Our assembly stations drive one size of screw all day, and operators lose time picking them up by hand. We want an enclosed feeder that takes loose screws in bulk and blows them one at a time through a hose to a powered screwdriver.

1. Volume: 150 machines a year. Aim for a manufacturing cost of 7,000 euros.
2. Screw: M6 x 20 cap screw, head 10 mm across and 6 mm high, 7 g, dry and zinc plated.
3. Output: at least 30 screws a minute, singly, shank first, when the station calls.
4. Store: two hours' work, 3,600 screws. They are poured in by hand, no higher than 900 mm above the floor.
5. Space, closed and without cables: 750 mm wide, 800 mm deep, 950 mm high with the feet fully out.
6. Moving: at most 150 kg empty. One person rolls it into place, where it must stand firm. Our truck lifts it from either side with forks 95 mm wide at 284 mm centres.
7. Outlet: the station's plastic hose, 14 mm outside and 11 mm inside.
8. Supplies: unoiled air at 5 to 6 bar through a G1/4 port; 230 V, 50 Hz through an IEC C14 inlet.
9. Station signals: M12 sockets, 5-pole for call, ready and fault, 8-pole for the station's stop and reset buttons.
10. Noise: no more than 75 dB(A) at 1 m, since an operator works beside it.
11. Safety: opening anything that is used during a shift must stop all powered movement. Nothing may drop when air or power fails.
12. The operator must see whether screws are coming up without opening the machine.
13. At a batch change the hopper must empty completely without being dismantled.

# The design

**What 3,600 screws ask for**

The store weighs 3,600 x 7 g = 25 kg. Loose screws pack to about 3.5 kg a litre, so that is 7.2 litres. I size the hopper for 10 litres, or 35 kg. At 30 screws a minute a cycle may take 2 s; I plan for 1.5 s.

**Lift a few, don't shake them all**

A vibrating bowl is the usual answer. For 7.2 litres it would be about 450 mm across and 45 mm deep when full, and it would shake 25 kg of steel beside the operator. Rising steps leave the store at rest and move only what is needed, so only a short rail has to vibrate.

In line, hopper, lifter and a 485 mm rail would take 222 + 122 + 485 = 829 mm, more than even the 800 mm allowed in depth. The rail therefore runs front to back beside the lifter.

**Three moving steps between four fixed ones**

Each fixed step stands 91 mm above the last. The moving steps travel 100 mm. Their tops are bevelled at 20 degrees, and at both ends of the stroke the bevels pass each other by 0.9 mm, so screws roll on to the next step. Two moving steps would need about 145 mm of stroke and a cylinder 45 mm longer, but only 17 mm is free under this one.

The moving parts weigh about 9 kg and carry up to 5 kg of screws: 14 x 9.81 = 137 N. A 32 mm cylinder gives 804 mm² x 0.5 MPa = 402 N at 5 bar. A floating joint keeps side load off its rod, and two profile rails guide the carriage.

A closed valve could hold the steps after a stop, but it would trap air that leaks away. I use a spring-applied rod lock rated at 600 N, which grips when the air is dumped.

The steps are 42CrMo4, milled, nitrided and ground, with 0.3 mm between them. Dowels at both ends of the fixed steps hold that gap.

**A hopper whose valley still slides**

Dry screws slide on stainless sheet from about 30 degrees. The floor slopes at 36 degrees and the deflector beside it at 60, which leaves 34 in the valley between them. A baffle holds the store back from the steps, and slots in it mark the filling level. The hopper is 2 mm 304 sheet, laser cut, bent and welded. A gate at its lowest edge empties it into a 35 degree chute.

**Hanging screws by their heads**

The screws drop into a V of acetal over a 6.4 mm slot, 0.4 mm wider than the thread. The shanks fall in and the heads hang, with 0.5 mm free above them under the hold-down. Past the V the left rail falls away beside a 2 mm land; a head bears on only 1.8 mm there, so whatever isn't hanging tips off. An air jet and a plough clear the tops. Rejects return to the lowest moving step over polyethylene, on which they slide at 20 degrees.

A plain sloping rail would need 30 degrees, or 485 x sin 30 = 243 mm of fall. The top step, now at 713 mm, would rise to 956 mm, or the rail would run down through the deck. So the rail is level and vibrates.

Two spring leaves, 40 x 0.8 mm with 35 mm free, give 2 x 206,000 x 40 x 0.8³ / 35³ = 197 N/mm. Rail and counterweight, 4 and 4.3 kg, act as 2.07 kg, so they ring at √(197,000 / 2.07) / 2π = 49 Hz. At a swing of 0.4 mm the leaves see 3 x 206,000 x 0.8 x 0.4 / 35² = 161 MPa either way, about a steady 113 MPa, because the magnet's mean pull and the rail's weight bend them 0.28 mm back. The counterweight swings against the rail and rests on softer leaves. A steel bearer on two legs takes what force remains past the deck to the frame.

**One screw, and a closed door behind it**

Two pins could drop screws into an open hose, but the blowing air would escape toward the queue. Instead a notched slide carries one screw 35 mm sideways. A ramp steers its head into an 11 mm well, while a wedge on the slide holds the queue and shuts the well. The slide runs in a ground channel with 0.04 mm a side, so its fit is the seal.

The cycle is 0.2 s each way, 0.6 s to blow and about 0.5 s for the next head to settle: 1.5 s, or 40 a minute. Sensors confirm the screw in the notch and at the outlet.

**Cabinet, guards and quiet**

Square tube, 30 mm for posts and 20 mm for rails, is welded to a 3 mm floor. Bolted aluminium profile would save the welding jig, but 150 frames a year repay a jig, and sawn tube serves the cost aim. Four 1.5 mm panels each wrap a corner. A press tool at an assumed 30,000 euros would add 200 euros to each of a year's machines, so sheet is laser cut, bent or rolled, and powder coated.

Foam 15 mm thick lines panels, guard and lid. A polycarbonate window shows the steps and the V. Hatch and front guard have coded switches on two channels; lid, panels and covers are screwed on.

Full, the machine weighs up to about 162 kg. On an uneven floor two diagonally opposite castors can carry nearly all of it, 81 kg each against a rated 75. So it must be rolled empty, at about 63 kg each with its weight central. As nothing stops anyone from rolling it full, the castors must be rated for 100 kg each before release; only 7 mm is free under these, and their swing just clears the fork lanes, so height and swing need checking. At work it stands on four screw feet.

**Bought or made**

Cylinders, guides, valves, sensors, safety relay, controller, castors and feet are bought. Most aluminium parts are milled, and all are anodised. The magnet's core and coil are made to suit the rail.

**Order of assembly**

1. Weld and coat the frame; fit feet, castors, air set, control box, deck and connectors.
2. Build the lifter aside and lower it through the deck. Add cylinder, emptying chute and hopper.
3. Build vibrator and rail aside, and screw them down. Add return chute, hold-down and sensors.
4. Fit front panel and separator, wire and test, then close the cabinet.

**Check against the brief**

1. Cost: not costed. Cut sheet, sawn tube and standard bought units serve it, but parts and labour must be priced against the 7,000 euros before release.
2. Screw: met by slot, head room and well; feeding to be tested.
3. Output: 40 a minute worked out; to be tested. I estimate 3 to 7 screws a lifter stroke.
4. Store: met, about 5,000 screws, poured in at 805 mm, or 840 with the feet fully out, where 900 is allowed.
5. Space: met, 660 x 727 mm of 750 x 800, and 881 mm high of 950 with the feet out.
6. Moving: mass met on paper, estimated at 110 to 127 kg of at most 150; to be weighed. It rolls on four castors, but only empty; the push is to be tested, and so is how firmly it stands on its feet with the rail running. Fork lanes met, 107 mm inside at 284 mm centres.
7. Outlet: met, a push-in coupling for 14 x 11 hose.
8. Supplies: met. Air enters by a G1/4 port, needs no oiler, and at 5 bar gives the lift 402 N for its 137. The C14 inlet is rated for 10 A at 230 V and carries 0.6.
9. Signals: met, a 5-pole M12 socket for call, ready and fault, and an 8-pole one for the station's stop and reset buttons.
10. Noise: to be tested.
11. Safety: missed at the gate, which lies behind a screwed cover without a switch. With that off at a batch change, the steps can still run beside the operator's hand; before release it needs a coded switch, and the safety relay a fourth input. Hatch and guard are interlocked and the lock exceeds the load fourfold; stopping to be tested.
12. View: met for steps and V, which lie under a window of 196 x 442 mm. The hold-down hides the queue itself.
13. Emptying: missed. Screws can tangle in the corner between deflector and baffle. I estimate that 5 to 490 may stay behind, to be pushed down through the hatch. Before release the baffle must swing toward the hatch, clear of that corner and of the return bend behind it, and latch against the store, instead of being welded in; emptying and the hopper's stiffness are then to be tested.

The model doesn't have these changes yet: it still has the castors rated for 75 kg, the gate cover without a switch, the safety relay without a fourth input and the welded-in baffle.

One trade-off remains: topping up stops the feeder, because the hatch vents the air. Resonance is still open. Some natural frequencies of hopper and cabinet lie near the rail's 49 Hz, so before release they must be worked out against the driver's setting, and the sheets that would answer to it stiffened. Then the first machine must be checked for resonance.

design.py (build123d, millimetres) builds the pieces and their assembly, and ends with product, the parts list, where each made piece names the folder of its shop programs. Its other words: bodies: what moves as one, the first standing still; joins: how the copies of a body hold; joints: a tree, each at 0 in the pose drawn; after: joints that move first; holds_by: the pair that keeps a setting, or hand, or load; stops: copies that meet at the end of a range; springs: their two ends; order: each copy with the way it comes from, and how far; show: about six seconds of the product at work; carries: the load of its use; yearly: how many are made in a year; spec: the ratings, loads, sizes and flows of such a product; drives: what moves each axis; tools: tool points with their payload; harnesses: wires and cables with their ends, holds and runs, cut to length. Part 1 of 7:

FILE: design.py
"""Enclosed step feeder for M6 x 20 cap screws: hopper, step lifter, vibrating rail, separator and blow feed."""

from functools import cache
from itertools import pairwise
from math import atan2, copysign, cos, degrees, radians, sin, tan
from typing import NamedTuple

from build123d import *


# ---------------------------------------------------------------- sizes

SIDES = (-1, 1)
CORNERS = [(1, -1), (1, 1), (-1, 1), (-1, -1)]
UP, DOWN, LEFT, RIGHT, FRONT, REAR = (0, 0, 1), (0, 0, -1), (-1, 0, 0), (1, 0, 0), (0, -1, 0), (0, 1, 0)
HERE, HALF_TURN = Location(), Rot(0, 0, 180)
CUT = Mode.SUBTRACT


class Thread(NamedTuple):
    d: float
    pitch: float


def row(count, pitch):
    """Evenly spaced about zero."""
    return [(k - (count - 1) / 2) * pitch for k in range(count)]


# Cabinet: each panel wraps one corner
HALF_W, HALF_D, HEIGHT, CORNER_R = 275, 290, 805, 28
PANEL_T, PANEL_Z, PANEL_RETURN, SEAM = 1.5, 88, 50, 0.8
LID_T = 3
EDGE_BREAK = 0.25  # on cut edges that a hand meets; 0.2 to 0.5 is good
PANEL_TOP = HEIGHT - LID_T - 0.5
COVER_X, COVER_TOP = (-118, 147), 455
COVER_SCREW_X = (COVER_X[0] + 50, COVER_X[1] - 50)
SIDE_SCREW_Y, END_SCREW_X, CORNER_SCREW_Z = row(3, 207), row(3, 202), (162, 743)
LOW_SCREW_X, SEAM_SCREW_Y, OPENING_R = (-152, 170), 225, 8
RAIL_WINDOW = (-45, 200, 555, 673)  # x0, x1, z0, z1 in the front panel
REAR_WINDOW = (-195, -25, 485, 751)
SIDE_COVER_Y, SIDE_COVER_SCREW_Y = (-135, 198), (-100, 165)  # in the left panel, before the control box
PANEL_HOLE_D = 6  # the frame is drilled in a jig after welding

# Sound lining
LINING_T, LINING_W, LINING_H, LINING_Z, LINING_GAP = 15, 440, 305, (120, 467), 8
LID_LINING, GUARD_LINING_W = (-210, -10, 80, 260), 490  # x0, x1, y0, y1
LID_SEAL_W, LID_SEAL_T = 12, 10

# Frame
POST, TUBE, TUBE_WALL, FLOOR_T, DECK_T = 30, 20, 1.5, 3, 8
LOW_Z, MID_Z, TOP_Z = 100, 445, 785
FLOOR_TOP, DECK_TOP = LOW_Z - TUBE / 2, MID_Z + TUBE / 2 + DECK_T
FLOOR_Z = FLOOR_TOP - FLOOR_T
POST_CAP_W, POST_CAP_T, POST_CAP_HOLES = 46, 6, 32  # the plates under the lid's corner screws
POST_TOP = HEIGHT - LID_T - POST_CAP_T
RING_X, RING_Y = HALF_W - PANEL_T - TUBE / 2, HALF_D - PANEL_T - TUBE / 2
POST_X, POST_Y = RING_X - (TUBE + POST) / 2, RING_Y - (TUBE + POST) / 2
CROSS_Y, DECK_X, DECK_Y, DECK_HOLES, MAGNET_SOCKET_AT = 222, 273, 237, ((238, -55), (85, -86)), (238, 20)
# For the gate and a hand at the front glands, for the gate's grip, and to lighten it
DECK_WINDOWS = ((-250, -60, -200, 160), (-108, 10, 140, 204), (153, 250, 52, 204))
DECK_SCREW_Y, HEAD_HOLE_D, TOE_ROOM = row(3, 200), 10, 92
# A trestle under the vibrator takes its 53 N and 5 Nm at 50 Hz past the deck's span and down to the two right feet
BEARER_X, BEARER_W, BEARER_H, BEARER_WALL, BEARER_SCREW_Y, VENT_D = 180, 30, 50, 2, (-180, -125, -70, -15, 40), 5
CORNER_PLATE, CORNER_PLATE_T = (107, 271, 222, 286), 12  # x0, x1, y0, y1
SOLE_Z = FLOOR_Z - CORNER_PLATE_T
FOOT_D, FOOT_H, FOOT_THREAD, FOOT_HEX_TOP, FOOT_NUT_H, BOSS_D, BOSS_H = 80, 110, 12, 31, 10.8, 30, 15
FOOT_NUT_Z = SOLE_Z - BOSS_H - FOOT_NUT_H
CASTOR_X, CASTOR_Y, CASTOR_HOLES, CASTOR_T, CASTOR_TRAIL, AXLE_DROP, WHEEL_D, WHEEL_W = 137, 245, (46, 35), 2.5, 19, 43, 50, 24
CASTOR_ENDS, CASTOR_R = (-38, 26), 11
FORK_Y, FORK_W, FORK_H, FORK_X, FORK_NOSE, FORK_SLANT = 142, 113, 45, (190, 270), 7, 40
EYE_X, EYE_Y, EYE_ARM_X, EYE_ARM_W, EYE_THREAD = 336, 214, (-135, 9), 16, 8

# Front guard
GUARD_Y, GUARD_EAR_Y, GUARD_Z = -409, -232, (510, 681)
GUARD_HORN, GUARD_HOLE_D, GUARD_HOLE = 13, 8, (175, 542)  # x, z
KNOB_Y, KNOB_Z, HOSE_SLOT = -247, (534, 665), 28
GUARD_PLAY, KNOB_SHOULDER_D, KNOB_HOLE_D = 1.5, 9, 10.5  # the ears clear the cabinet, and the knobs' shoulders keep them from being bent in
GUARD_X = HALF_W + GUARD_PLAY
REST_Z, REST_L, REST_FLATS = 673, 100, 10  # two rests carry the guard by its top while its knobs are out

# Lid and hatch; z from the lid's top face
WINDOW_X, WINDOW_Y, PANE_T = (12, 208), 221, 4
WINDOW_LAP, WINDOW_SCREW_X, WINDOW_SCREW_Y = (15, 9), (WINDOW_X[0] - 6, WINDOW_X[1] + 6), row(4, 132)
HANDLE_X, HANDLE_FLANGE, HANDLE_CUP = 238, (33, 79), (26, 70)
HANDLE_WALL, FINGER_ROOM, FINGER_Z = 1.5, 12, (-26, -7.5)  # the undercut
HATCH_X, HINGE_Y, HINGE_Z, HINGE_X, HINGE_W, HINGE_BOLT_X, HINGE_BOLT_Y, HINGE_TOP = -118, 55, 8, 53.5, 33, 11, 10.5, -1
HATCH_OPEN, LOCK_TURN, CAM_PLAY = 183, 180, 0.6  # open, the hatch lies back on the lid with its knob behind the cabinet
HATCH_W, HATCH_L, HATCH_T, LIP_L, LIP_ANGLE, LIP_CORNER = 172, 263, 3, 36, 8, (22, 10)
HATCH_VIEW = (59, -247, -27)  # half width, y0, y1 from the hinge line
PANE_LAP, PANE_SCREW_X, PANE_SCREW_Y = (17, 13, 9), 68, ((-252, -27), (-27, -205))  # left, right
HATCH_HOLE_D, HATCH_HOLES = 4, ((0, -12), (PANE_SCREW_X, -123))
FILLING_MOUTH, LOCK_FLATS = (79, -HATCH_L - 1, -6), 14  # half width, y0, y1; across the lock's barrel
LOCK_AT, LOCK_HOLE_D, LOCK_EAR, LOCK_NOTCH, CAM_Z, CAM_ROOM_D, CAM_ROOM_Z = (64, -250), 16.2, (12, 14), 15, -11, 52, 0.5 - LID_T

# Lifter; x from the lowest fixed step's face, y from the steps' middle, z from the deck
# A stroke lifts up to 7 screws on each step; at both of its ends the bevels pass each other by 0.9
STEP_X, STEP_Y, STEP_W, STEP_T, STEP_GAP, STEP_END_GAP, STEP_BEVEL = 15, 60, 200, 10, 0.3, 1.2, 20
STEPS, STEP_RISE, STROKE, STEP_DIP = 3, 91, 100, 4.5
STEP_PITCH = 2 * (STEP_T + STEP_GAP)
LIP_Z, FIXED_H, MOVING_H, STEP_BOLT_Y, STEP_BOLT_UP, SPACER_D = -23, 105, 136, 45, 12, 22
CARRIAGE_X, CARRIAGE_T, CARRIAGE_W, YOKE_W = STEPS * STEP_PITCH - STEP_GAP, 20, 182, 66
CARRIAGE_Z = LIP_Z - STEP_DIP - MOVING_H
GUIDE_Y, GUIDE_W, GUIDE_H, GUIDE_Z, GUIDE_L, GUIDE_PITCH, BLOCK_Z, BLOCK_HOLES = 72, 15, 28, -165, 280, 60, (-130, -25), 26
GUIDE_SEAT, GUIDE_DOWEL_END, BLOCK_L = 9.7, 35, 61
NIPPLE_X, NIPPLE_THREAD, NIPPLE_RISE, NIPPLE_REACH, GREASE_HOLE_D = -21.5, Thread(4, 0.7), 6, 27, 20
BACK_X, PLATE_T, LIFTER_Z = CARRIAGE_X + CARRIAGE_T + GUIDE_H, 12, (-175, 280)
WEAR_T, CHEEK_NOSE, CHEEK_HEEL, CHEEK_CROWN, CHEEK_SHOULDER, SLING_AT, SLING_D = 1, -3, 50, 70, 245, (22, 258), 16
CHEEK_X, CHEEK_Y, CHEEK_BOLT_DROP, BACK_BOLT_Z = BACK_X + PLATE_T, STEP_W / 2 + WEAR_T + PLATE_T, (25, 85), (-155, -40, 185)
CHEEK_DOWEL_DROP, BACK_DOWEL_Z, CHEEK_DOWEL_IN, DOWEL_SLOT = (13, 97), (165, -135), 5, 5
CHEEK_DOWEL_L = PLATE_T + WEAR_T + CHEEK_DOWEL_IN
LUG, LUG_X, LUG_L, LUG_SIDE_HOLES, LUG_DECK_HOLES = 20, 70, 100, 44, 80
RAM_X, SHELF_Z, SHELF_T, RAM_HOLES, ROD_LOCK_L = CARRIAGE_X + CARRIAGE_T / 2, -100, 20, 32.5, 58
RAM_L = ROD_LOCK_L + 94 + STROKE
# The cylinder is changed through the rear service cover: with the two shelf screws out, it slides out of carriage and back plate toward the right,
# with its shelf and joint, and the carriage settles on two pins in the cheeks
SHELF_W, SHELF_NOSE, SHELF_HOLES, SHELF_EARS, RAM_WAY_W, RAM_WAY_TOP = 50, 26, 86, (104, 12), 68, -35
REST_PIN_L, REST_PIN_GAP = 28, 1.5
COUPLER_Z, YOKE_Z, SPIGOT_SEAT, ROD_THREAD = -67, -60, 30.2, Thread(10, 1.25)
COUPLER_L, COUPLER_D, COUPLER_HEAD, COUPLER_FLATS, T_SLOT, T_SLOT_NECK = 21, 16, (25, 6.5), (14, 6), (6.8, 33), 17.5
T_SLOT_Z = COUPLER_Z + COUPLER_L - T_SLOT[0] / 2
# Dry screws slide on stainless sheet from 30 degrees, and on the return chute's polyethylene liner from 15
CHUTE_SLOPE, TRANSFER_AT, TRANSFER_L, TRANSFER_T, TRANSFER_BOLT_X, TRANSFER_BOLT_Y = 35, (73.8, 0, 246), 69, 3, 55.5, row(4, 50)
RETURN_SLOPE, CHUTE_AT, CHUTE_L, CHUTE_W, CHUTE_H, CHUTE_TAPER, SCREEN_X, SCREEN_TOP = 20, (147.5, -CHEEK_Y, 157), 126, 92, 34, 14, (1, 144), 220
CHUTE_BOLT_X, CHUTE_BOLT_Z, LINER_T, LINER_LIP, LINER_BOLT_X, LINER_BOLT_Y = (-40, -85), 20, 4, 1, (-30, -100), -30
# The return bend turns the rejects through the front cheek and drops them on the lowest moving step, which clears its lip at every stroke
BEND_X, BEND_Y, BEND_Z, BEND_TRACK, BEND_LIP_Z, BEND_RUN, BEND_R = (-25, 29), (-186, -STEP_W / 2), (86, 150), (-21, 26), 91.5, 87, 10
BEND_KERB_Z, HEEL_X, HEEL_T, HEEL_H, BEND_BOLT_X = 113, 1, 12, 18, (8, 22)
SPOUT_AT, SPOUT_L, SPOUT_W, SPOUT_H, SPOUT_TOP, SPOUT_BOLT_Z = (CHEEK_NOSE, -88, -72), 368, 92, 70, LIP_Z - 20, -60

# Hopper; from the middle of its lip
# The baffle holds the store back from the steps: screws run out under it, and the steps work them up to about its edge, 21 below the return's lip.
# Its slots mark 10 litres, 35 kg
HOPPER_T, HOPPER_RUN, HOPPER_FRONT, HOPPER_KNEE, HOPPER_H, HOPPER_Z = 2, 220, -270, 160, 340, LIP_Z + 3.5
HOPPER_LAP, HOPPER_SKIRT, HOPPER_FOOT_X, HOPPER_FOOT_W, HOPPER_BOLT_X, HOPPER_BOLT_OUT = 6, 8, -125, 27, (-210, -142), 17
HOPPER_BOLT_Y = (HOPPER_FRONT - HOPPER_BOLT_OUT, STEP_W / 2 + HOPPER_BOLT_OUT)
DEFLECTOR_SLOPE, HOPPER_WEB = 60, 12  # steep, as the valley between deflector and floor is flatter than either
BAFFLE_X, BAFFLE_Z, FILL_Z, FILL_MARK, FILL_MARK_Y = -50, 90, 275, (40, 3), (-200, -130, -60)
LEVEL_X, LEVEL_Z, LEVEL_L, M12_HOLE = -70, 80, 35, 12.4
INTERLOCK_Z, INTERLOCK_W, INTERLOCK_T, INTERLOCK_HOLES, ACTUATOR_H, ACTUATOR_GAP = 311, 26, 12, 16, 16, 8

# Emptying gate; -x up the underside of the hopper's floor, from its lip
# The drain is open to the lip, and the gate's tongue ends 0.5 above the lowest step, so no edge stands against the screws
DRAIN_L, DRAIN_W, GATE_X, GATE_TIP, GATE_W, GATE_T, GATE_TRAVEL, GATE_PLAY = 94, 150, (-164, -10), 1.5, 170, 3, 88, 0.6
HORN_L, HORN_W, GRIP_X, GRIP_Y, GRIP_Z = 60, 20, -11, (-20, 68, 140), (-58, -18)
RUNNER_X, RUNNER_Y, RUNNER_L, RUNNER_T, RUNNER_STUD_X, RUNNER_STUD_Y = (sum(GATE_X) - GATE_TRAVEL) / 2, (76, 99), 254, 8, row(3, 110), 92
STUD_D, GATE_STUD_L, CLIP_STUD_L = 4, 18, 8

# Feed rail; from the top of the slot at its outlet end
WORK_D, WORK_L, WORK_HEAD = 6, 20, 10
RAIL_X, RAIL_Y, RAIL_Z, RAIL_L, RAIL_H, RAIL_T = 175, -322, 638, 485, 38, 8
KEEL_T, SHIM_T, SLOT_DEPTH, KEEL_START, KEEL_FLARE, KEEL_END = 6, 0.4, 24, 30, 23, 8
RAIL_BOLT_Y, RAIL_BOLT_Z = (45, 130, 245, 355, 465), -(SLOT_DEPTH + RAIL_H) / 2
HALF_SLOT = (KEEL_T + SHIM_T) / 2
RAIL_SIDE, HOLD_DOWN_T, HEAD_ROOM, HOLD_DOWN_L = HALF_SLOT + RAIL_T, 2, 6.5, 226
HOLD_DOWN_H, HOLD_DOWN_LIFT, THUMB_Y, THUMB_Z, END_WALL_GAP, BEAM_WINDOW = 26, 8, (60, 184), -12, 3, 6
# Apron and fence make a V that vibrates with the rail. Its floor is a head wide, so a screw that lies there has its shank over the slot
TROUGH_X, TROUGH_KERB, TROUGH_FOOT, TROUGH_END, TROUGH_BOLT_Y, TROUGH_BOLT_Z = WORK_HEAD / 2 + 0.6, 1.5, -20, RAIL_L - 6, (290, 375, 460), -12
APRON_X, APRON_Y, APRON_TOP, APRON_SLOPE, KEY_HOLE_D, APRON_SINK = -35, 271, 26, 45, 5, (10, 6)
FENCE_X, FENCE_Y, FENCE_TOP, FENCE_SLOPE, JET_HOLE_D, NOZZLE_ROOM = 30, HOLD_DOWN_L + 1, 40, 60, 5, (10, 15)
# Past the apron the left rail falls away beside a narrow land, and what doesn't hang tips into the return chute
SORTING_Y, SORTING_LAND, SORTING_ANGLE, SORTING_DEPTH = (192, 262), 2, 60, 16
SORTING_TOE = -HALF_SLOT - SORTING_LAND - SORTING_DEPTH / tan(radians(SORTING_ANGLE))
NOSE_X, NOSE_ANGLE, PLOUGH_L, PLOUGH_H = 9, 30, 41, 20
BEAM_Y, BEAM_Z, NOZZLE_Y, NOZZLE_Z, BRACKET_X, BRACKET_T = (108, 157), 3, FENCE_Y + 7, 9, 37, 3
BRACKET_TOP, BRACKET_FOOT, BRACKET_BOLT_X, BRACKET_BOLT_Y, BARRIER_BOLT_Z = 55, 32, 57, (120, 220), (15, 42)
FINGER_NOTCH, BRACKET_WINDOW = (168, 210, -28, 70), (145, 185, -145, -55)  # y0, y1, z0, z1
NOZZLE_THREAD, NOZZLE_RELIEF, NOZZLE_HEAD, NOZZLE_FLATS, NOZZLE_BORE, NOZZLE_PORT = Thread(8, 1), (6.6, 2), (14, 12), 12, 3, 7
RAIL_RISE = RAIL_Z - DECK_TOP

# Vibrator; from the middle of its sole
# Rail (4 kg) and counterweight (4.3 kg) ring at 48 to 54 Hz, as strip and clamping fall out; the driver is set just under that.
# A swing of 0.4 either way feeds 23 mm a second. Its middle lies 0.28 back, where the magnet's mean pull and the rail's weight
# bend the leaves (197 N/mm); the limit holes and the air gap are set off for that, and the pin runs 0.3 clear at both ends
# Both ends of every leaf butt on a milled ledge and the rail stands on the carrier's ribs, so no screw hole sets the rail's height
VIBRATOR_Y, MASS_W, MASS_END, LEDGE = -70, 50, 100, 3
THROW_ANGLE, SWING, SAG, LIMIT_PLAY, LIMIT_OFFSET, AIR_GAP = 20, 0.4, 0.28, 0.75, 0.25, 1.25
BELLY, BAY_Y, BASE_W, BASE_T, LIMIT_T = 92, -60, 71, 8, 3
LEAF_W, LEAF_T, LEAF_FREE, ISOLATOR_T, ISOLATOR_FREE, CLAMP_H, CLAMP_T = 40, 0.8, 35, 0.5, 26, 12, 4
LEAF_L, ISOLATOR_L, SOLE_H = LEAF_FREE + 2 * CLAMP_H, ISOLATOR_FREE + 2 * CLAMP_H, LEDGE + CLAMP_H
MASS_Z = (SOLE_H + ISOLATOR_FREE, ISOLATOR_L + 2 * LEDGE)
LEAF_Y, LEAF_Z, CARRIER_TOP, LIMIT_PIN, ARMATURE_Y = (-90, 85), 62, 121, (50, 113), -34
SEAT_TOP, LEAF_TOP = LEAF_Z + 11, LEAF_Z + LEAF_L * cos(radians(THROW_ANGLE))
CARRIER_W, CARRIER_Z, RIB_X, RIB_Y, RIB_TOP, KEEL_BOLT_Y, KEEL_BOLT_Z = 48, 106, (-10, 13), (-62, 98), RAIL_RISE - RAIL_H, (-50, 15, 85), 129
KEEL_PLAY, KEEL_HOLE_D, KEY_ROOM_X, KEY_ROOM_D = 0.5, 6, 28.5, 30
BELLY_Z, CLAMP_HOLES, BASE_BOLT_X, BASE_BOLT_Y, MAGNET_EARTH_AT, MAGNET_CLIP_AT = 20, 22, 30, 85, (-18, 36), (8, 60)
LIMIT_FOOT_W, LIMIT_FOOT_Z, LIMIT_HEAD_W, LIMIT_HOLES, LIMIT_BOLT_Z, LIMIT_DOWEL_Z, LIMIT_DOWEL_IN = 30, 22, 18, 16, 48, (66, 30), 8
PIN_D, LIMIT_PIN_L, RECOIL, RECOIL_PIN_L, RECOIL_PIN_Y = 6, 60, 0.5, 28, 65
# E core for an EI 66 bobbin; 3200 turns of 0.25 wire take 0.17 A at 230 V, and pull with 45 N in the mean across a working gap of 1
CORE_W, CORE_LEG, CORE_WINDOW, CORE_YOKE, CORE_Z, CORE_BOLT_X, CORE_SLOT = 70, 22, 37, 14, (70, 92), 18, 6.5
FORMER_L, FORMER_T, FORMER_PLAY, WINDING_T, RESIN_T = 32, 0.9, 0.1, 9.2, 2.2
POLE_Y = ARMATURE_Y + CORE_YOKE / 2 + AIR_GAP
YOKE_Y = POLE_Y + CORE_WINDOW
BAY_END, CORE_SEAT_END = YOKE_Y + 1, YOKE_Y + CORE_YOKE + 1
THROW = (0, -cos(radians(THROW_ANGLE)), sin(radians(THROW_ANGLE)))

# Separator; from the top of the slot at its inlet
# 40 screws a minute: 0.2 s for each way of the slide, 0.6 s to blow and about 0.5 s until the notch sensor sees the next head home
RAIL_GAP, SHUTTLE, SLIDE_W, SLIDE_PLAY, SLIDE_X, SLIDE_TOP = 0.7, 40, 16, 0.04, (-24, 47), -0.2
BODY_X, BODY_Y, BODY_Z, CAP_T = (-74, 52), (-28, 20), (-40, 7.2), 8
NOSE_PLATE_T, NOSE_THREAD, STOP_PLATE_T, BORE_D, OUTLET_D, OUTLET_L = 42, Thread(16, 1.5), 8, 11, 14, 32
NOSE_L, NOSE_SEAT, NOSE_WEB, NOSE_NUT, NOSE_POCKET_D, SLIDE_JOINT = 16, 16.25, 8, (22, 6), 32, (14, 24)
NOTCH_SENSOR_Y, NOTCH_SENSOR_L, NOTCH_THREAD = -9.5, 15, Thread(5, 0.5)  # a short one, so that its lead turns under the guard
WELL, PUSH_AT, RAMP_ANGLE, LEDGE_Z, LEAD_IN = (-35, BORE_D / 2), (-SLIDE_W / 2, -SLOT_DEPTH / 2), 35, -0.4, 0.6
RECESS_X, RECESS_R, SHANK_WAY = (-RAIL_SIDE - 1, RAIL_SIDE + HOLD_DOWN_T + 1), 3.5, HALF_SLOT + 0.3
FUNNEL_THREAD, FUNNEL_DEPTH, FUNNEL_FLATS, SEAL_D, SEAL_CORD, SEAL_W, SEAL_SEAT = Thread(16, 1), 13.5, 19, 14, 1.5, 2.15, 16.4
SEAL_LEAD_IN, SEAL_LEAD_ANGLE, SEAL_EDGE_R = 1.5, 20, 0.3  # ISO 3601-2: the mouth is wider than the ring, which seats beyond the cone
SEAL_TOP = SEAL_LEAD_IN + SEAL_W
ARM_T, ARM_NECK, ARM_BOLT_Y, DOWEL_D, DOWEL_L, ARM_DOWEL_Y = 15, 26, -14.5, 4, 12, (-23.5, -5.5)
ARM_POST_Y, ARM_KNEE, ARM_RELIEF, ARM_SCREW_Y, ARM_SHIM_T = (90, 128), 27, 4, (98, 120), 1
ARM_FOOT_W, ARM_FOOT_Y, ARM_FOOT_T, ARM_FOOT_BOLT_X, ARM_FOOT_BOLT_Y = 60, (87, 131), 10, row(2, 44), (97, 121)
CAP_TOP, CAP_BOLT_X, CAP_BOLT_Y, STRIPPER_BOLT_X, END_PLATE_BOLTS = BODY_Z[1] + CAP_T, (-52, 32), (-22, 13), (-64, -42), ((-22, -31), (13, -5))
RING_SENSOR_W, RING_SENSOR_T, RING_SENSOR_BORE, RING_SENSOR_HOLES, RING_POST_L = 28, 14, 15, 16, 40
COLLAR_D, COLLAR_L, PUSHER_SENSOR_X, GUARD_INTERLOCK_AT = 22, 10, (-28, -28 - SHUTTLE), (5, BODY_Y[0], -2.5)

# Air set
MOUNT_T, AIR_PLATE, AIR_LINE_Z, AIR_UNIT = 3, (240, 255), 220, 40
# The modules are lined up by whole turns on their nipples, which leaves a gap of up to one pitch; so only the middle one is screwed to the plate
AIR_UNIT_GAP, DUMP_VALVE_X = 1, -61
AIR_UNIT_X = [DUMP_VALVE_X + x for x in row(3, AIR_UNIT + AIR_UNIT_GAP)]
AIR_AT, AIR_FOOT, AIR_BOLT_X, AIR_BOLT_Y, UNIT_BOLT_X, UNIT_BOLT_Z, MANIFOLD_HOLES = (46, -180), 46, (-72, 10, 108), -36, 12, 15, 94
MANIFOLD_W, MANIFOLD_H, MANIFOLD_T, MANIFOLD_Z, SUPPLY_PORT_X = 110, 56, 32, 85, -45
VALVE_X, VALVE_W, VALVE_PORT_Y = dict(zip(("separate", "blow", "lift", "unlock", "reject"), row(5, 16))), 15, (-40, -56)
ELBOW_Z, ELBOW_L, FITTING_L, CLOSE_NIPPLE_L, THROTTLE_L = 11, 17, 16, 22, 36
G18, G14 = Thread(9.73, 0.907), Thread(13.16, 1.337)  # ISO 228 pipe threads

# What holds, guides and joins the cables and hoses
GROMMET_D, GROMMET_Z, DECK_GROMMET_D = 28, 220, 20  # the deck's pass an M8 plug beside two leads
CLIP_T, CLIP_REACH, TIE_SLOT, TIE_SLOT_PITCH = 1.5, 12, (3, 7), 9
TIE_MOUNT_W, TIE_MOUNT_H, TIE_MOUNT_SOLE, TIE_MOUNT_REACH = 12, 7, 3, 11
DECK_CLIP_X, HOPPER_CLIP_DROP, SUPPLY_CLIP_Y, PANEL_CLIP_X, PANEL_CLIP_Z = (10, -31, 140, 187, -90), (100, 200), 115, -5, (88, 229)
CABLE_CLIP_X, CABLE_CLIP_Z, BUNDLE_CLIP_X, AIR_MOUNT_AT = row(3, 110), 246, (-55, 35), (-110, 0, 80)
STAY_X, STAY_W, STAY_T, STAY_FOOT, STAY_L, STAY_HOLES, STAY_TIE_DROP = -122, 32, 3, (-10, 24), 100, 18, (17, 88)
CROSS_MOUNT_X, BEARER_MOUNT_Y, DECK_MOUNT_AT, CHEEK_MOUNT_X, CHEEK_MOUNT_Z = 120, -97, (45, -150), 60, -65
ARM_MOUNT_AT, POST_MOUNT_Z, NOSE_MOUNT_X, NOSE_MOUNT_IN = (60, -55), -90, (-96, -82), 14
DISTRIBUTOR_AT, DISTRIBUTOR_BOLT_X, DISTRIBUTOR_BOLT_Y, DISTRIBUTOR_FOOT, DISTRIBUTOR_H = (100, -172), 12, 52, 9, 20
PLUG_L, M8_SPIGOT_L, M12_SPIGOT_L = 26, 8, 10  # IEC 61076-2-104 and -101
VALVE_PLUG, VALVE_PLUG_NECK = (20, 28, 20), 10  # EN 175301-803, form B
TAB_L, TAB_T, MAINS_TAB_W, BUTTON_TAB_W, BUTTON_TAB_PITCH = 7, 0.8, 4.8, 2.8, 9  # IEC 61210


class Gland(NamedTuple):
    """A cable gland; seal is its bore when tightened on the cable."""
    thread: Thread
    flats: float
    dome: float
    length: float
    seal: float


GLAND_SIZES = {"Gland": Gland(Thread(12, 1.5), 15, 16.8, 22, 6.5), "Small gland": Gland(Thread(12, 1.5), 15, 16.8, 22, 4.7),
               "Large gland": Gland(Thread(16, 1.5), 19, 21.2, 25, 7.5)}
GLAND_PLAY, GLAND_NUT_H = 0.4, 4

# Connector plate; it stands on the deck and is screwed behind the top rail, so a 250 N blow on the stop button gives 50 MPa
CONNECTOR_PLATE, CONNECTOR_STEP_Z, CONNECTOR_TOP_X, CONNECTOR_GAP = (180, 331), 304, row(2, 120), 0.5
SWITCH_AT, STOP_AT, SHUT_OFF_AT = (45, 172), (-35, 260), (-35, 195)
MAINS_AT, SIGNAL_AT, STATION_AT, INLET_AT = (40, 95), (-10, 45), (22, 45), (-45, 45)
RESET_AT, RESET_TRAVEL = (SWITCH_AT[0], STOP_AT[1]), 3
MAINS_BOX, MAINS_BOX_Z, MAINS_BOX_WALL, MAINS_BOX_HOLES, MAINS_GLAND_AT = (80, 160, 85), 142, 2.5, (66, 146), (11, 30)
DEVICE_DEPTH, BULKHEAD_L, SOCKET_L, C14_DEPTH, STOP_DEPTH, STOP_TRAVEL = 53, 25, 13, 16, 40, 4
CONNECTOR_X, CONNECTOR_FOOT, CONNECTOR_BOLT_X, CONNECTOR_BOLT_Y, DROP_WINDOW = -110, 82, row(2, 150), 70, (-66, 66, 21, 46)
M22_HOLE, M20_HOLE, M16_HOLE, C14_CUT_OUT, C14_HOLES = 22.5, 20.5, 16.4, (27.5, 20), 40
M22_NOTCH = 3.2, 24.1  # IEC 60947-5-1: width, and size across hole and notch

# Control box; y from the face of its mounting plate
BOX_W, BOX_H, BOX_Y, BOX_LIP, BOX_SILL, GASKET_T, GASKET_SQUEEZE = 320, 340, (-113, 12), 20, 44, 2, 0.3
BOX_COVER_Y, BOX_MIDDLE = BOX_Y[0] - GASKET_T + GASKET_SQUEEZE, (BOX_SILL + BOX_H - BOX_LIP) / 2
CONTROL_AT, BOX_BOLTS, BOX_COVER_BOLT_X, BOX_COVER_BOLT_Z, BOX_COVER_BOLT_IN = (-134, 40), ((30, -80), (125, -30)), 125, 146.5, 11.5
STANDOFF_X, STANDOFF_Z, DIN_HOLES, DUCT_HOLES = 127, 126, 238, 210
# On control plate, floor, box cover and box
EARTH_AT = ((-123, 0, 142), (-95, 250, FLOOR_TOP), (-25, BOX_COVER_Y, 75), (-55, -65, PANEL_T))
EARTH_D, EARTH_LUG_T, INLET_EARTH_AT = 5, 2, (45, MOUNT_T, 126)
CONTROL_PLATE, CONTROL_T, STANDOFF_L, DIN_Z, DIN_L = (270, 268), 2, 10, (92, 258), 250
DUCT_Z, DUCT_W, DUCT_H, SLOT_PITCH, SLOT_W, TIER_STEP, TERMINAL_DEPTH = sum(DIN_Z) / 2, 30, 60, 10, 6, 12, 4  # 23 free before the terminals
TERMINAL_W, END_CLAMP_W, JUMPER_POLES = 5, 6, 6
# The 230 V cables enter under the roof, and the 24 V cables in line with the duct's ends
HIGH_GLAND_Z, LOW_GLAND_Z, TOP_GLAND_Z, GLAND_Y = DUCT_Z + 14, DUCT_Z - 14, BOX_H - 18, (-10, -36, -60)
FRONT_GLANDS = {"magnet": ("Gland", -32, TOP_GLAND_Z), "sensors": ("Large gland", GLAND_Y[2], DUCT_Z),
                "hatch": ("Small gland", GLAND_Y[0], HIGH_GLAND_Z), "guard": ("Small gland", GLAND_Y[1], HIGH_GLAND_Z),
                "valves": ("Gland", GLAND_Y[0], LOW_GLAND_Z), "dump": ("Small gland", GLAND_Y[1], LOW_GLAND_Z)}  # piece, y, z
REAR_GLANDS = {"mains": ("Large gland", -32, TOP_GLAND_Z), "level": ("Small gland", GLAND_Y[2], DUCT_Z),
               "reset": ("Gland", GLAND_Y[0], HIGH_GLAND_Z), "stop": ("Gland", GLAND_Y[1], HIGH_GLAND_Z),
               "signal": ("Gland", GLAND_Y[0], LOW_GLAND_Z), "station": ("Gland", GLAND_Y[1], LOW_GLAND_Z), "earth": ("Small gland", -28, 26)}


class Device(NamedTuple):
    """A housing for a DIN rail; tiers are the depths of its rows of terminals, and upper and lower name those of each row along x."""
    width: float
    height: float
    depth: float
    tiers: tuple
    pitch: float
    upper: tuple
    lower: tuple


DEVICES = {
    "Breaker": Device(36, 85, 76, (32,), 18, ("1 3",), ("2 4",)),
    "Power supply": Device(52.5, 90, 62, (40,), 5, ("L N",), ("-1 -2 +1 +2",)),
    "Vibrator driver": Device(45, 90, 105, (32, 45), 5, ("PE L N", "E U V"), ("0V OK RUN EN",)),
    "Safety relay": Device(45, 90, 105, (32, 52), 5, (), ("S11 S12 S21 S22 S34 Y32 A1 A2", "24 14 S32 S42 S52 S62")),
    "Controller": Device(107, 90, 66, (18, 40), 5, ("L+ M " + " ".join(f"I{n}" for n in range(1, 15)), " ".join(f"Q{n}" for n in range(1, 11))), ()),
    "Fuse terminal": Device(10, 60, 60, (28,), 5, ("1",), ("2",)),
    "Earth terminal": Device(TERMINAL_W, 48, 47, (28,), TERMINAL_W, ("a",), ("b",)),
    "Terminal": Device(TERMINAL_W, 65, 47, (22, 36), TERMINAL_W, ("a", "b"), ("c", "d")),
}


def terminal_row(piece, rail, x, *tags):
    return {tag: (piece, rail, x + k * TERMINAL_W) for k, tag in enumerate(tags)}


# What stands on the lower (0) and upper (1) rail, by its tag: piece, rail, x. P1 to P6 carry +24 V, M1 to M6 0 V, C1 and C2 the stop chain, R1 and R2 the reset
RAILED = {
    "F1": ("Breaker", 1, -100), **terminal_row("Terminal", 1, -73.5, "N", "L"), **terminal_row("Earth terminal", 1, -63.5, "PE1", "PE2"),
    "G1": ("Power supply", 1, -20), "T1": ("Vibrator driver", 1, 40), "K1": ("Safety relay", 1, 95),
    **terminal_row("Earth terminal", 0, -112.5, "PE3", "PE4", "PE5", "PE6"), "F2": ("Fuse terminal", 0, -90),
    **terminal_row("Terminal", 0, -82.5, *[f"{net}{n + 1}" for net in "PM" for n in range(JUMPER_POLES)], "C1", "C2", "R1", "R2"),
    "A1": ("Controller", 0, 60),
}
JUMPERS = {"Jumper-1": "P", "Jumper-2": "M", "Short jumper-1": "R"}

# ---------------------------------------------------------------- places


def facing(at, way):
    """The place at a point whose z axis points along way."""
    return Plane(origin=at, z_dir=way).location


def lying(at, along, out):
    """The place on a face that looks toward out, with its x axis along a cable."""
    return Plane(at, along, out).location


def numbered(pieces):
    """The copy for each key of a table that names its pieces."""
    return {key: f"{piece}-{list(pieces.values())[:n].count(piece)}" for n, (key, piece) in enumerate(pieces.items(), 1)}


def square(pitch):
    return [(a * pitch / 2, b * pitch / 2) for a, b in CORNERS]


LID = Pos(0, 0, HEIGHT)
HATCH = LID * Pos(HATCH_X, HINGE_Y, 0)
LOCK = HATCH * Pos(*LOCK_AT, HATCH_T)
HINGES = [HATCH * Pos(s * HINGE_X, 0, HINGE_Z) for s in SIDES]
POSTS = [Pos(a * POST_X, b * POST_Y, 0) for a, b in CORNERS]
BEARER = Pos(BEARER_X, 0, DECK_TOP - DECK_T)
CASTORS = [Pos(a * CASTOR_X, b * CASTOR_Y, SOLE_Z) for a, b in CORNERS]
AXLE = Pos(0, -CASTOR_TRAIL, -AXLE_DROP)
BOTH_WAYS = (HERE, HALF_TURN)
KNOBS = [facing((s * (GUARD_X + PANEL_T), KNOB_Y, z), (s, 0, 0)) for s in SIDES for z in KNOB_Z]
# Each pad with the number of the post that carries it
PADS = ([(n, turn * facing((POST_X, -RING_Y, z), FRONT)) for n, turn in zip((1, 3), BOTH_WAYS) for z in CORNER_SCREW_Z]
        + [(n, turn * facing((RING_X, POST_Y, z), RIGHT)) for n, turn in zip((2, 4), BOTH_WAYS) for z in CORNER_SCREW_Z]
        + [(n, facing((s * RING_X, KNOB_Y, z), (s, 0, 0))) for n, s in zip((4, 1), SIDES) for z in KNOB_Z]
        + [(n, facing((s * POST_X, -RING_Y, REST_Z), FRONT)) for n, s in zip((4, 1), SIDES)])
GUARD_RESTS = [facing((s * POST_X, -HALF_D, REST_Z), FRONT) for s in SIDES]
HANDLES = [LID * turn * Pos(-HANDLE_X, 0, 0) for turn in BOTH_WAYS]


def lining_at(quarters, z):
    """On the inside of the front wall, or of the one so many quarter turns on."""
    return Rot(0, 0, 90 * quarters) * Pos(0, PANEL_T - (HALF_W if quarters % 2 else HALF_D), z)


def side_rail_at(z):
    return Pos(RING_X, 0, z) * Rot(0, 0, 90)


def end_rail_at(z):
    return Pos(0, -RING_Y, z)


LIFTER = Pos(STEP_X, STEP_Y, DECK_TOP)
FIXED_STEPS = [LIFTER * Pos(i * STEP_PITCH, 0, LIP_Z + i * STEP_RISE) for i in range(STEPS + 1)]
MOVING_STEPS = [place * Pos(STEP_PITCH / 2, 0, -STEP_DIP) for place in FIXED_STEPS[:-1]]
GUIDES = [LIFTER * Pos(BACK_X, s * GUIDE_Y, GUIDE_Z) for s in SIDES]
# The rear guide rail is pushed against two dowels, which stay under its blocks
GUIDE_DOWELS = [facing((BACK_X - 3, GUIDE_Y + (GUIDE_W + DOWEL_D) / 2, GUIDE_Z + z), RIGHT) for z in (GUIDE_DOWEL_END, GUIDE_L - GUIDE_DOWEL_END)]
# Two dowels in each end of the fixed steps and the back plate set the running gaps: the upper in a hole, the lower in an upright slot
CHEEK_DOWEL_AT = ([(i * STEP_PITCH + STEP_T / 2, LIP_Z + i * STEP_RISE - drop) for i in range(STEPS + 1) for drop in CHEEK_DOWEL_DROP]
                  + [(BACK_X + PLATE_T / 2, z) for z in BACK_DOWEL_Z])
CHEEK_DOWELS = [LIFTER * facing((x, s * (STEP_W / 2 - CHEEK_DOWEL_IN), z), (0, s, 0)) for s in SIDES for x, z in CHEEK_DOWEL_AT]
# The blocks of a rail turn their grease ports to each other; each nipple points through a cheek at a service cover
BLOCKS = [LIFTER * Pos(BACK_X, s * GUIDE_Y, z) * Rot(turn, 0, 0) for s in SIDES for z, turn in zip(BLOCK_Z, (0, 180))]
GREASE_PORT = Pos(NIPPLE_X, 0, BLOCK_L / 2)
NIPPLES = [place * GREASE_PORT * turn for place, turn in zip(BLOCKS, BOTH_WAYS + BOTH_WAYS[::-1])]
NIPPLE_AXIS = facing((0, 0, NIPPLE_RISE), FRONT)
LUGS = [LIFTER * Pos(LUG_X, s * (CHEEK_Y + LUG / 2), 0) for s in SIDES]
RAM = LIFTER * Pos(RAM_X, 0, SHELF_Z)
REST_PINS = [facing((RAM_X, s * (CHEEK_Y - REST_PIN_L), CARRIAGE_Z - REST_PIN_GAP - PIN_D / 2), (0, s, 0)) for s in SIDES]
RAM_PORTS = [Pos(-22.5, 0, z) * Rot(0, -90, turn) for z, turn in ((-14 - ROD_LOCK_L, -90), (14 - RAM_L, 0))]
ROD_LOCK_PORT = Pos(-22.5, 0, -ROD_LOCK_L / 2) * Rot(0, -90, -65)
RAM_REEDS = [Pos(0, -20, z) for z in (-47 - ROD_LOCK_L, 47 - RAM_L)]
TRANSFER = LIFTER * Pos(TRANSFER_AT) * Rot(0, CHUTE_SLOPE, 0)
CHUTE = LIFTER * Pos(CHUTE_AT) * Rot(0, -RETURN_SLOPE, 0)
SCREEN = Pos(0, -CHUTE_W, 0) * Rot(0, 0, -CHUTE_TAPER)
BEND_FLOOR = Pos(0, BEND_Y[1], BEND_LIP_Z) * Rot(-RETURN_SLOPE, 0, 0)
SPOUT = Pos(SPOUT_AT) * Rot(-CHUTE_SLOPE, 0, 0)
HOPPER = LIFTER * Pos(0, 0, HOPPER_Z)
HOPPER_TOE = HOPPER_T * HOPPER_KNEE / HOPPER_RUN
DEFLECTOR = HOPPER * Pos(-HOPPER_T, -STEP_W / 2, HOPPER_TOE) * Rot(-DEFLECTOR_SLOPE, 0, 0)
DEFLECTOR_TOP = HOPPER_TOE + (-HOPPER_FRONT - STEP_W / 2) * tan(radians(DEFLECTOR_SLOPE))
# The hopper's window for the return bend, with room to draw it out of the cheek
BEND_WINDOW_Y, BEND_WINDOW_Z = BEND_Y[0] - PLATE_T - WEAR_T - 2, (BEND_Z[0] - HOPPER_Z - 1, BEND_Z[1] - HOPPER_Z + 1)
LEVEL_SENSOR = facing((LEVEL_X, STEP_W / 2 + HOPPER_T, LEVEL_Z), REAR)
GATE_SEAT = Rot(0, degrees(atan2(HOPPER_KNEE, HOPPER_RUN)), 0) * Pos(0, 0, -HOPPER_T)
GATE = HOPPER * GATE_SEAT
RUNNERS = [GATE * Pos(RUNNER_X, 0, 0) * turn for turn in BOTH_WAYS]
RUNNER_STUDS = [facing((x, RUNNER_STUD_Y, HOPPER_T), DOWN) for x in RUNNER_STUD_X]
GATE_STUDS = [runner * stud for runner in RUNNERS for stud in RUNNER_STUDS]

RAIL = Pos(RAIL_X, RAIL_Y, RAIL_Z)
NOSE = Pos(NOSE_X, HOLD_DOWN_L, HEAD_ROOM) * Rot(0, 0, -NOSE_ANGLE)
BARRIERS = [RAIL * Pos(0, y, BEAM_Z) for y in BEAM_Y]

NOZZLE_SEAT = Pos(BRACKET_X + BRACKET_T, NOZZLE_Y, NOZZLE_Z) * Rot(0, 90, 90)
NOZZLE = RAIL * NOZZLE_SEAT
NOZZLE_INLET = NOZZLE * Pos(0, 0, NOZZLE_HEAD[1])
VIBRATOR = Pos(RAIL_X, VIBRATOR_Y, DECK_TOP)
# A leaf stands along its z and lies on its seat with y = 0
LEAVES = [VIBRATOR * Pos(0, y, LEAF_Z) * Rot(-THROW_ANGLE, 0, 0) * turn for y, turn in zip(LEAF_Y, BOTH_WAYS)]
ISOLATORS = [VIBRATOR * turn * Pos(0, -MASS_END, LEDGE) for turn in BOTH_WAYS]
LOW_CLAMPS, HIGH_CLAMPS = ([leaf * Pos(0, -LEAF_T, z) for leaf in LEAVES] for z in (CLAMP_H / 2, LEAF_L - CLAMP_H / 2))
ISOLATOR_CLAMPS = [leaf * Pos(0, -ISOLATOR_T, z) for z in (CLAMP_H / 2, ISOLATOR_L - CLAMP_H / 2) for leaf in ISOLATORS]
CLAMPS = LOW_CLAMPS + HIGH_CLAMPS + ISOLATOR_CLAMPS
COIL = VIBRATOR * Pos(0, YOKE_Y - RESIN_T, sum(CORE_Z) / 2) * Rot(90, 0, 0)
COIL_LEAD = facing((-3, 16.5, -5), DOWN)
MAGNET_EARTH = VIBRATOR * Pos(*MAGNET_EARTH_AT, SEAT_TOP) * Rot(0, 0, 90)
MAGNET_CLIP = VIBRATOR * Pos(*MAGNET_CLIP_AT, SEAT_TOP)
RECOIL_PINS = [Pos(0, s * RECOIL_PIN_Y, 0) for s in SIDES]
LIMIT_DOWELS = [facing((s * (MASS_W / 2 - LIMIT_DOWEL_IN), LIMIT_PIN[0], z), (s, 0, 0)) for s in SIDES for z in LIMIT_DOWEL_Z]
KEY_ROOMS = [Pos(s * KEY_ROOM_X, YOKE_Y + CORE_YOKE / 2, 0) for s in SIDES]

SEPARATOR = RAIL * Pos(0, -RAIL_GAP, 0)
PUSHER, PUSHER_L = SEPARATOR * Pos(BODY_X[0] - NOSE_PLATE_T, *PUSH_AT), 56 + SHUTTLE
ARM_DOWELS = [Pos(0, y, BODY_Z[0]) for y in ARM_DOWEL_Y]
PUSHER_PORTS = [Pos(x, 0, 10) * HALF_TURN for x in (-6, 6 - PUSHER_L)]
OUTLET = SEPARATOR * Pos(*WELL, BODY_Z[0])
RING_SENSOR = OUTLET * Pos(0, 0, -ARM_NECK - RING_POST_L)
RING_POST = RING_SENSOR * Pos(-WELL[0], 0, 0)
BLOW_PORT = SEPARATOR * Pos(*WELL, BODY_Z[1] + CAP_T) * HALF_TURN
INTERLOCKS = [HOPPER * Pos(HATCH_X - STEP_X, HOPPER_FRONT - HOPPER_T, INTERLOCK_Z), SEPARATOR * Pos(GUARD_INTERLOCK_AT)]
INTERLOCK_SOCKET = facing((0, -7.5, -8), DOWN)
# Behind the first under the hatch's pane, and before the second under the guard's top
ACTUATORS = [Pos(switch.position.X, switch.position.Y + y, z) for switch, (y, z) in
             zip(INTERLOCKS, ((ACTUATOR_GAP + INTERLOCK_T, HEIGHT - PANE_T), (-ACTUATOR_GAP - INTERLOCK_T, GUARD_Z[1] - PANEL_T)))]
NOTCH_SENSOR = SEPARATOR * Pos(0, NOTCH_SENSOR_Y, BODY_Z[1] + 0.2)

# Each mounting plate stands on z = 0 and carries its devices on the face y = 0, toward -y
AIR = Pos(*AIR_AT, FLOOR_TOP)
CONTROL = Pos(*CONTROL_AT, FLOOR_TOP) * Rot(0, 0, -90)
CONNECTORS = Pos(CONNECTOR_X, HALF_D - PANEL_T - CONNECTOR_GAP, DECK_TOP) * HALF_TURN
SWITCH, STOP, RESET, SHUT_OFF, MAINS, SIGNAL, STATION, INLET = (
    CONNECTORS * Pos(x, 0, z) * Rot(90, 0, 0) for x, z in (SWITCH_AT, STOP_AT, RESET_AT, SHUT_OFF_AT, MAINS_AT, SIGNAL_AT, STATION_AT, INLET_AT))
MAINS_COVER = CONNECTORS * Pos(SWITCH_AT[0], MOUNT_T, MAINS_BOX_Z)
MAINS_COVER_BOLTS = [(a * MAINS_BOX_HOLES[0] / 2, b * MAINS_BOX_HOLES[1] / 2) for a, b in CORNERS]
MAINS_GLAND = MAINS_COVER * facing((*MAINS_GLAND_AT, -MAINS_BOX[1] / 2), DOWN)
MAINS_PINS = {"L": Pos(7, -2), "N": Pos(-7, -2), "PE": Pos(0, 2)}  # IEC 60320 C14
MAINS_TABS = {name: pin * facing((0, 0, -C14_DEPTH), DOWN) for name, pin in MAINS_PINS.items()}
SWITCH_POLES = {pin: facing((x, y, -DEVICE_DEPTH), DOWN) for pin, (x, y) in zip("1234", ((7, 12), (7, -12), (-7, 12), (-7, -12)))}
BUTTON_TABS = [facing((x, y, -STOP_DEPTH), DOWN) for x, y in square(BUTTON_TAB_PITCH)]
SHUT_OFF_PORTS = [facing((s * 10, -20, -BULKHEAD_L - ELBOW_Z), FRONT) for s in SIDES]

AIR_UNITS = [AIR * Pos(x, 0, AIR_LINE_Z) for x in AIR_UNIT_X]
UNIT_PORTS = [Pos(s * AIR_UNIT / 2, -AIR_UNIT / 2, 0) * Rot(0, s * 90, turn) for s, turn in zip(SIDES, (180, 90))]
MANIFOLD = AIR * Pos(AIR_UNIT_X[2] + AIR_UNIT / 2 + ELBOW_Z - SUPPLY_PORT_X, 0, MANIFOLD_Z)
MANIFOLD_SOCKET, PRESSURE_SOCKET = facing((-MANIFOLD_W / 2, -MANIFOLD_T / 2, -14), LEFT), Pos(0, -AIR_UNIT / 2, 50)
DUMP_SOCKET = lying((0, -35, 42), RIGHT, FRONT)
VALVE_PLUG_MOUTH = facing((0, VALVE_PLUG[1] / 2 + VALVE_PLUG_NECK, VALVE_PLUG[2] / 2), REAR)
SUPPLY_PORT = Pos(SUPPLY_PORT_X, -AIR_UNIT / 2, MANIFOLD_H / 2)
VALVE_PORTS = {name: [Pos(x, y, MANIFOLD_H / 2) for y in VALVE_PORT_Y[name not in ("separate", "lift"):]] for name, x in VALVE_X.items()}
SUPPLY_ELBOWS = [INLET * Pos(0, 0, -BULKHEAD_L) * Rot(180, 0, 0), AIR_UNITS[0] * UNIT_PORTS[0], AIR_UNITS[2] * UNIT_PORTS[1]]
SUPPLY_FITTINGS = [SHUT_OFF * port for port in SHUT_OFF_PORTS] + [MANIFOLD * SUPPLY_PORT]
HOSE_GROMMET = MANIFOLD * facing((VALVE_X["lift"], 0, GROMMET_Z - MANIFOLD_Z), FRONT)
DECK_GROMMETS = [Pos(x, y, DECK_TOP) for x, y in DECK_HOLES]
MAGNET_SOCKET = Pos(*MAGNET_SOCKET_AT, DECK_TOP)
# The cable of a clip, tie mount or tie bridge runs along its x
CABLE_CLIPS = [AIR * lying((x, MOUNT_T, CABLE_CLIP_Z), LEFT, REAR) for x in CABLE_CLIP_X]
BUNDLE_CLIPS = [lying((x, -CROSS_Y, MID_Z - TUBE / 2), way, DOWN) for x, way in zip(BUNDLE_CLIP_X, (LEFT, RIGHT))]
UPRIGHT_CLIP = Plane((-CLIP_REACH, 0, 0), DOWN, FRONT).location
DECK_CLIPS = [Pos(x, -DECK_Y, DECK_TOP - DECK_T / 2) * UPRIGHT_CLIP for x in DECK_CLIP_X]
HOPPER_CLIPS = [INTERLOCKS[0] * Pos(0, 0, -drop) * UPRIGHT_CLIP for drop in HOPPER_CLIP_DROP]
HOPPER_STUDS = [clip * Pos(0, 0, -HOPPER_T) for clip in HOPPER_CLIPS]
SUPPLY_CLIP = Plane((STEP_X + CHEEK_NOSE - SPOUT_W, SUPPLY_CLIP_Y, FLOOR_TOP + AIR_LINE_Z + CLIP_REACH), REAR, LEFT).location
SUPPLY_STUD = SUPPLY_CLIP * Pos(0, 0, -PANEL_T)
PANEL_CLIPS = [CONNECTORS * lying((PANEL_CLIP_X - CLIP_REACH, MOUNT_T, z), UP, REAR) for z in PANEL_CLIP_Z]
PANEL_STUDS = [clip * Pos(0, 0, -MOUNT_T) for clip in PANEL_CLIPS]
CLIP_NUTS = [clip * Pos(0, 0, CLIP_T) for clip in [*HOPPER_CLIPS, SUPPLY_CLIP, *PANEL_CLIPS]]
# A stay hangs from each cross member, and carries the cables that rise from the glands
STAYS = [Pos(STAY_X, s * CROSS_Y, MID_Z - TUBE / 2) for s in SIDES]
STAY_BRIDGES = [lying((0, STAY_FOOT[1], -drop), UP, REAR) for drop in STAY_TIE_DROP]
TIE_MOUNTS = {
    "cross member": lying((CROSS_MOUNT_X, -CROSS_Y, MID_Z - TUBE / 2), RIGHT, DOWN),
    "bearer": BEARER * lying((0, BEARER_MOUNT_Y, -BEARER_H), REAR, DOWN),
    "deck": lying((*DECK_MOUNT_AT, DECK_TOP - DECK_T), REAR, DOWN),
    "lug": LUGS[0] * lying((0, -LUG / 2, LUG / 2), UP, FRONT),
    "cheek": LIFTER * lying((CHEEK_MOUNT_X, -CHEEK_Y, CHEEK_MOUNT_Z), DOWN, FRONT),
    "under cheek": LIFTER * lying((CHEEK_MOUNT_X, PLATE_T / 2 - CHEEK_Y, LIFTER_Z[0]), REAR, DOWN),
    "arm": SEPARATOR * lying((ARM_T / 2, *ARM_MOUNT_AT), REAR, RIGHT),
    "post": SEPARATOR * lying((0, ARM_POST_Y[1], POST_MOUNT_Z), LEFT, REAR),
    "under nose": SEPARATOR * lying((NOSE_MOUNT_X[0], BODY_Y[1] - NOSE_MOUNT_IN, BODY_Z[0]), REAR, DOWN),
    "behind nose": SEPARATOR * lying((NOSE_MOUNT_X[1], BODY_Y[1], BODY_Z[0] + NOSE_MOUNT_IN), DOWN, REAR),
    "air plate": AIR * lying(AIR_MOUNT_AT, RIGHT, FRONT),
}
DISTRIBUTOR = Pos(*DISTRIBUTOR_AT, DECK_TOP)
SOCKETS = [Pos(x, y, DISTRIBUTOR_H) for y in row(5, 18) for x in row(2, 20)]

DIN_RAILS = [CONTROL * Pos(0, 0, z) for z in DIN_Z]
DUCT = CONTROL * Pos(0, 0, DUCT_Z)
BOX_GLANDS = {name: CONTROL * facing((s * BOX_W / 2, y, z), (s, 0, 0))
              for s, wall in zip(SIDES, (REAR_GLANDS, FRONT_GLANDS)) for name, (_, y, z) in wall.items()}
GLANDS = BOX_GLANDS | {"cover": MAINS_GLAND}
GLAND_PIECES = {name: piece for name, (piece, *_) in (REAR_GLANDS | FRONT_GLANDS).items()} | {"cover": "Large gland"}
GLAND_NUTS = {name: GLANDS[name] * Pos(0, 0, -wall - GLAND_NUT_H) for name, wall in (dict.fromkeys(BOX_GLANDS, PANEL_T) | {"cover": MAINS_BOX_WALL}).items()}
GLAND_NUT_PIECES = {name: "Large gland nut" if GLAND_PIECES[name] == "Large gland" else "Gland nut" for name in GLAND_NUTS}
EARTH_LUGS = [CONTROL * Pos(EARTH_AT[0]) * Rot(90, 0, 0), Pos(EARTH_AT[1]) * HALF_TURN,
              CONTROL * Pos(EARTH_AT[2]) * Rot(-90, 0, 0), CONTROL * Pos(EARTH_AT[3]) * HALF_TURN]
EARTH_STUDS = [lug * Pos(0, 0, -t) for lug, t in zip(EARTH_LUGS, (CONTROL_T, FLOOR_T, PANEL_T, PANEL_T))]
# The inlet's earth lies lowest on its stud, under a nut of its own
INLET_STUD = CONNECTORS * Pos(INLET_EARTH_AT) * Rot(-90, 0, 0) * Pos(0, 0, -MOUNT_T)
INLET_LUGS = [INLET_STUD * Pos(0, 0, MOUNT_T + k * (EARTH_LUG_T + 4.7)) * turn for k, turn in enumerate(BOTH_WAYS[::-1])]


def on_rail(tag):
    _, rail, x = RAILED[tag]
    return DIN_RAILS[rail] * Pos(x, 0, 0)


def beside(tag, side):
    return on_rail(tag) * Pos(side * (DEVICES[RAILED[tag][0]].width + END_CLAMP_W) / 2, 0, 0)


CLAMPED = [("PE3", -1), ("R2", 1), ("A1", 1), ("F1", -1), ("F1", 1), ("PE2", 1), ("K1", 1)]
END_CLAMPS = [beside(tag, side) for tag, side in CLAMPED]

# ---------------------------------------------------------------- screws

CAP, BUTTON, SUNK, KNURLED = "ISO4762", "ISO7380", "ISO10642", "DIN464"
CLEARANCE = {3: 3.4, 4: 4.5, 5: 5.5, 6: 6.6}
PITCH = {3: 0.5, 4: 0.7, 5: 0.8, 6: 1, 8: 1.25, 12: 1.75}
CAP_HEAD = {3: (5.5, 2.5), 4: (7, 3), 5: (8.5, 4), 6: (10, 5)}  # head, key
SUNK_DEPTH = {4: 4.5, 5: 5.5, 6: 6.4}  # of a counterbore
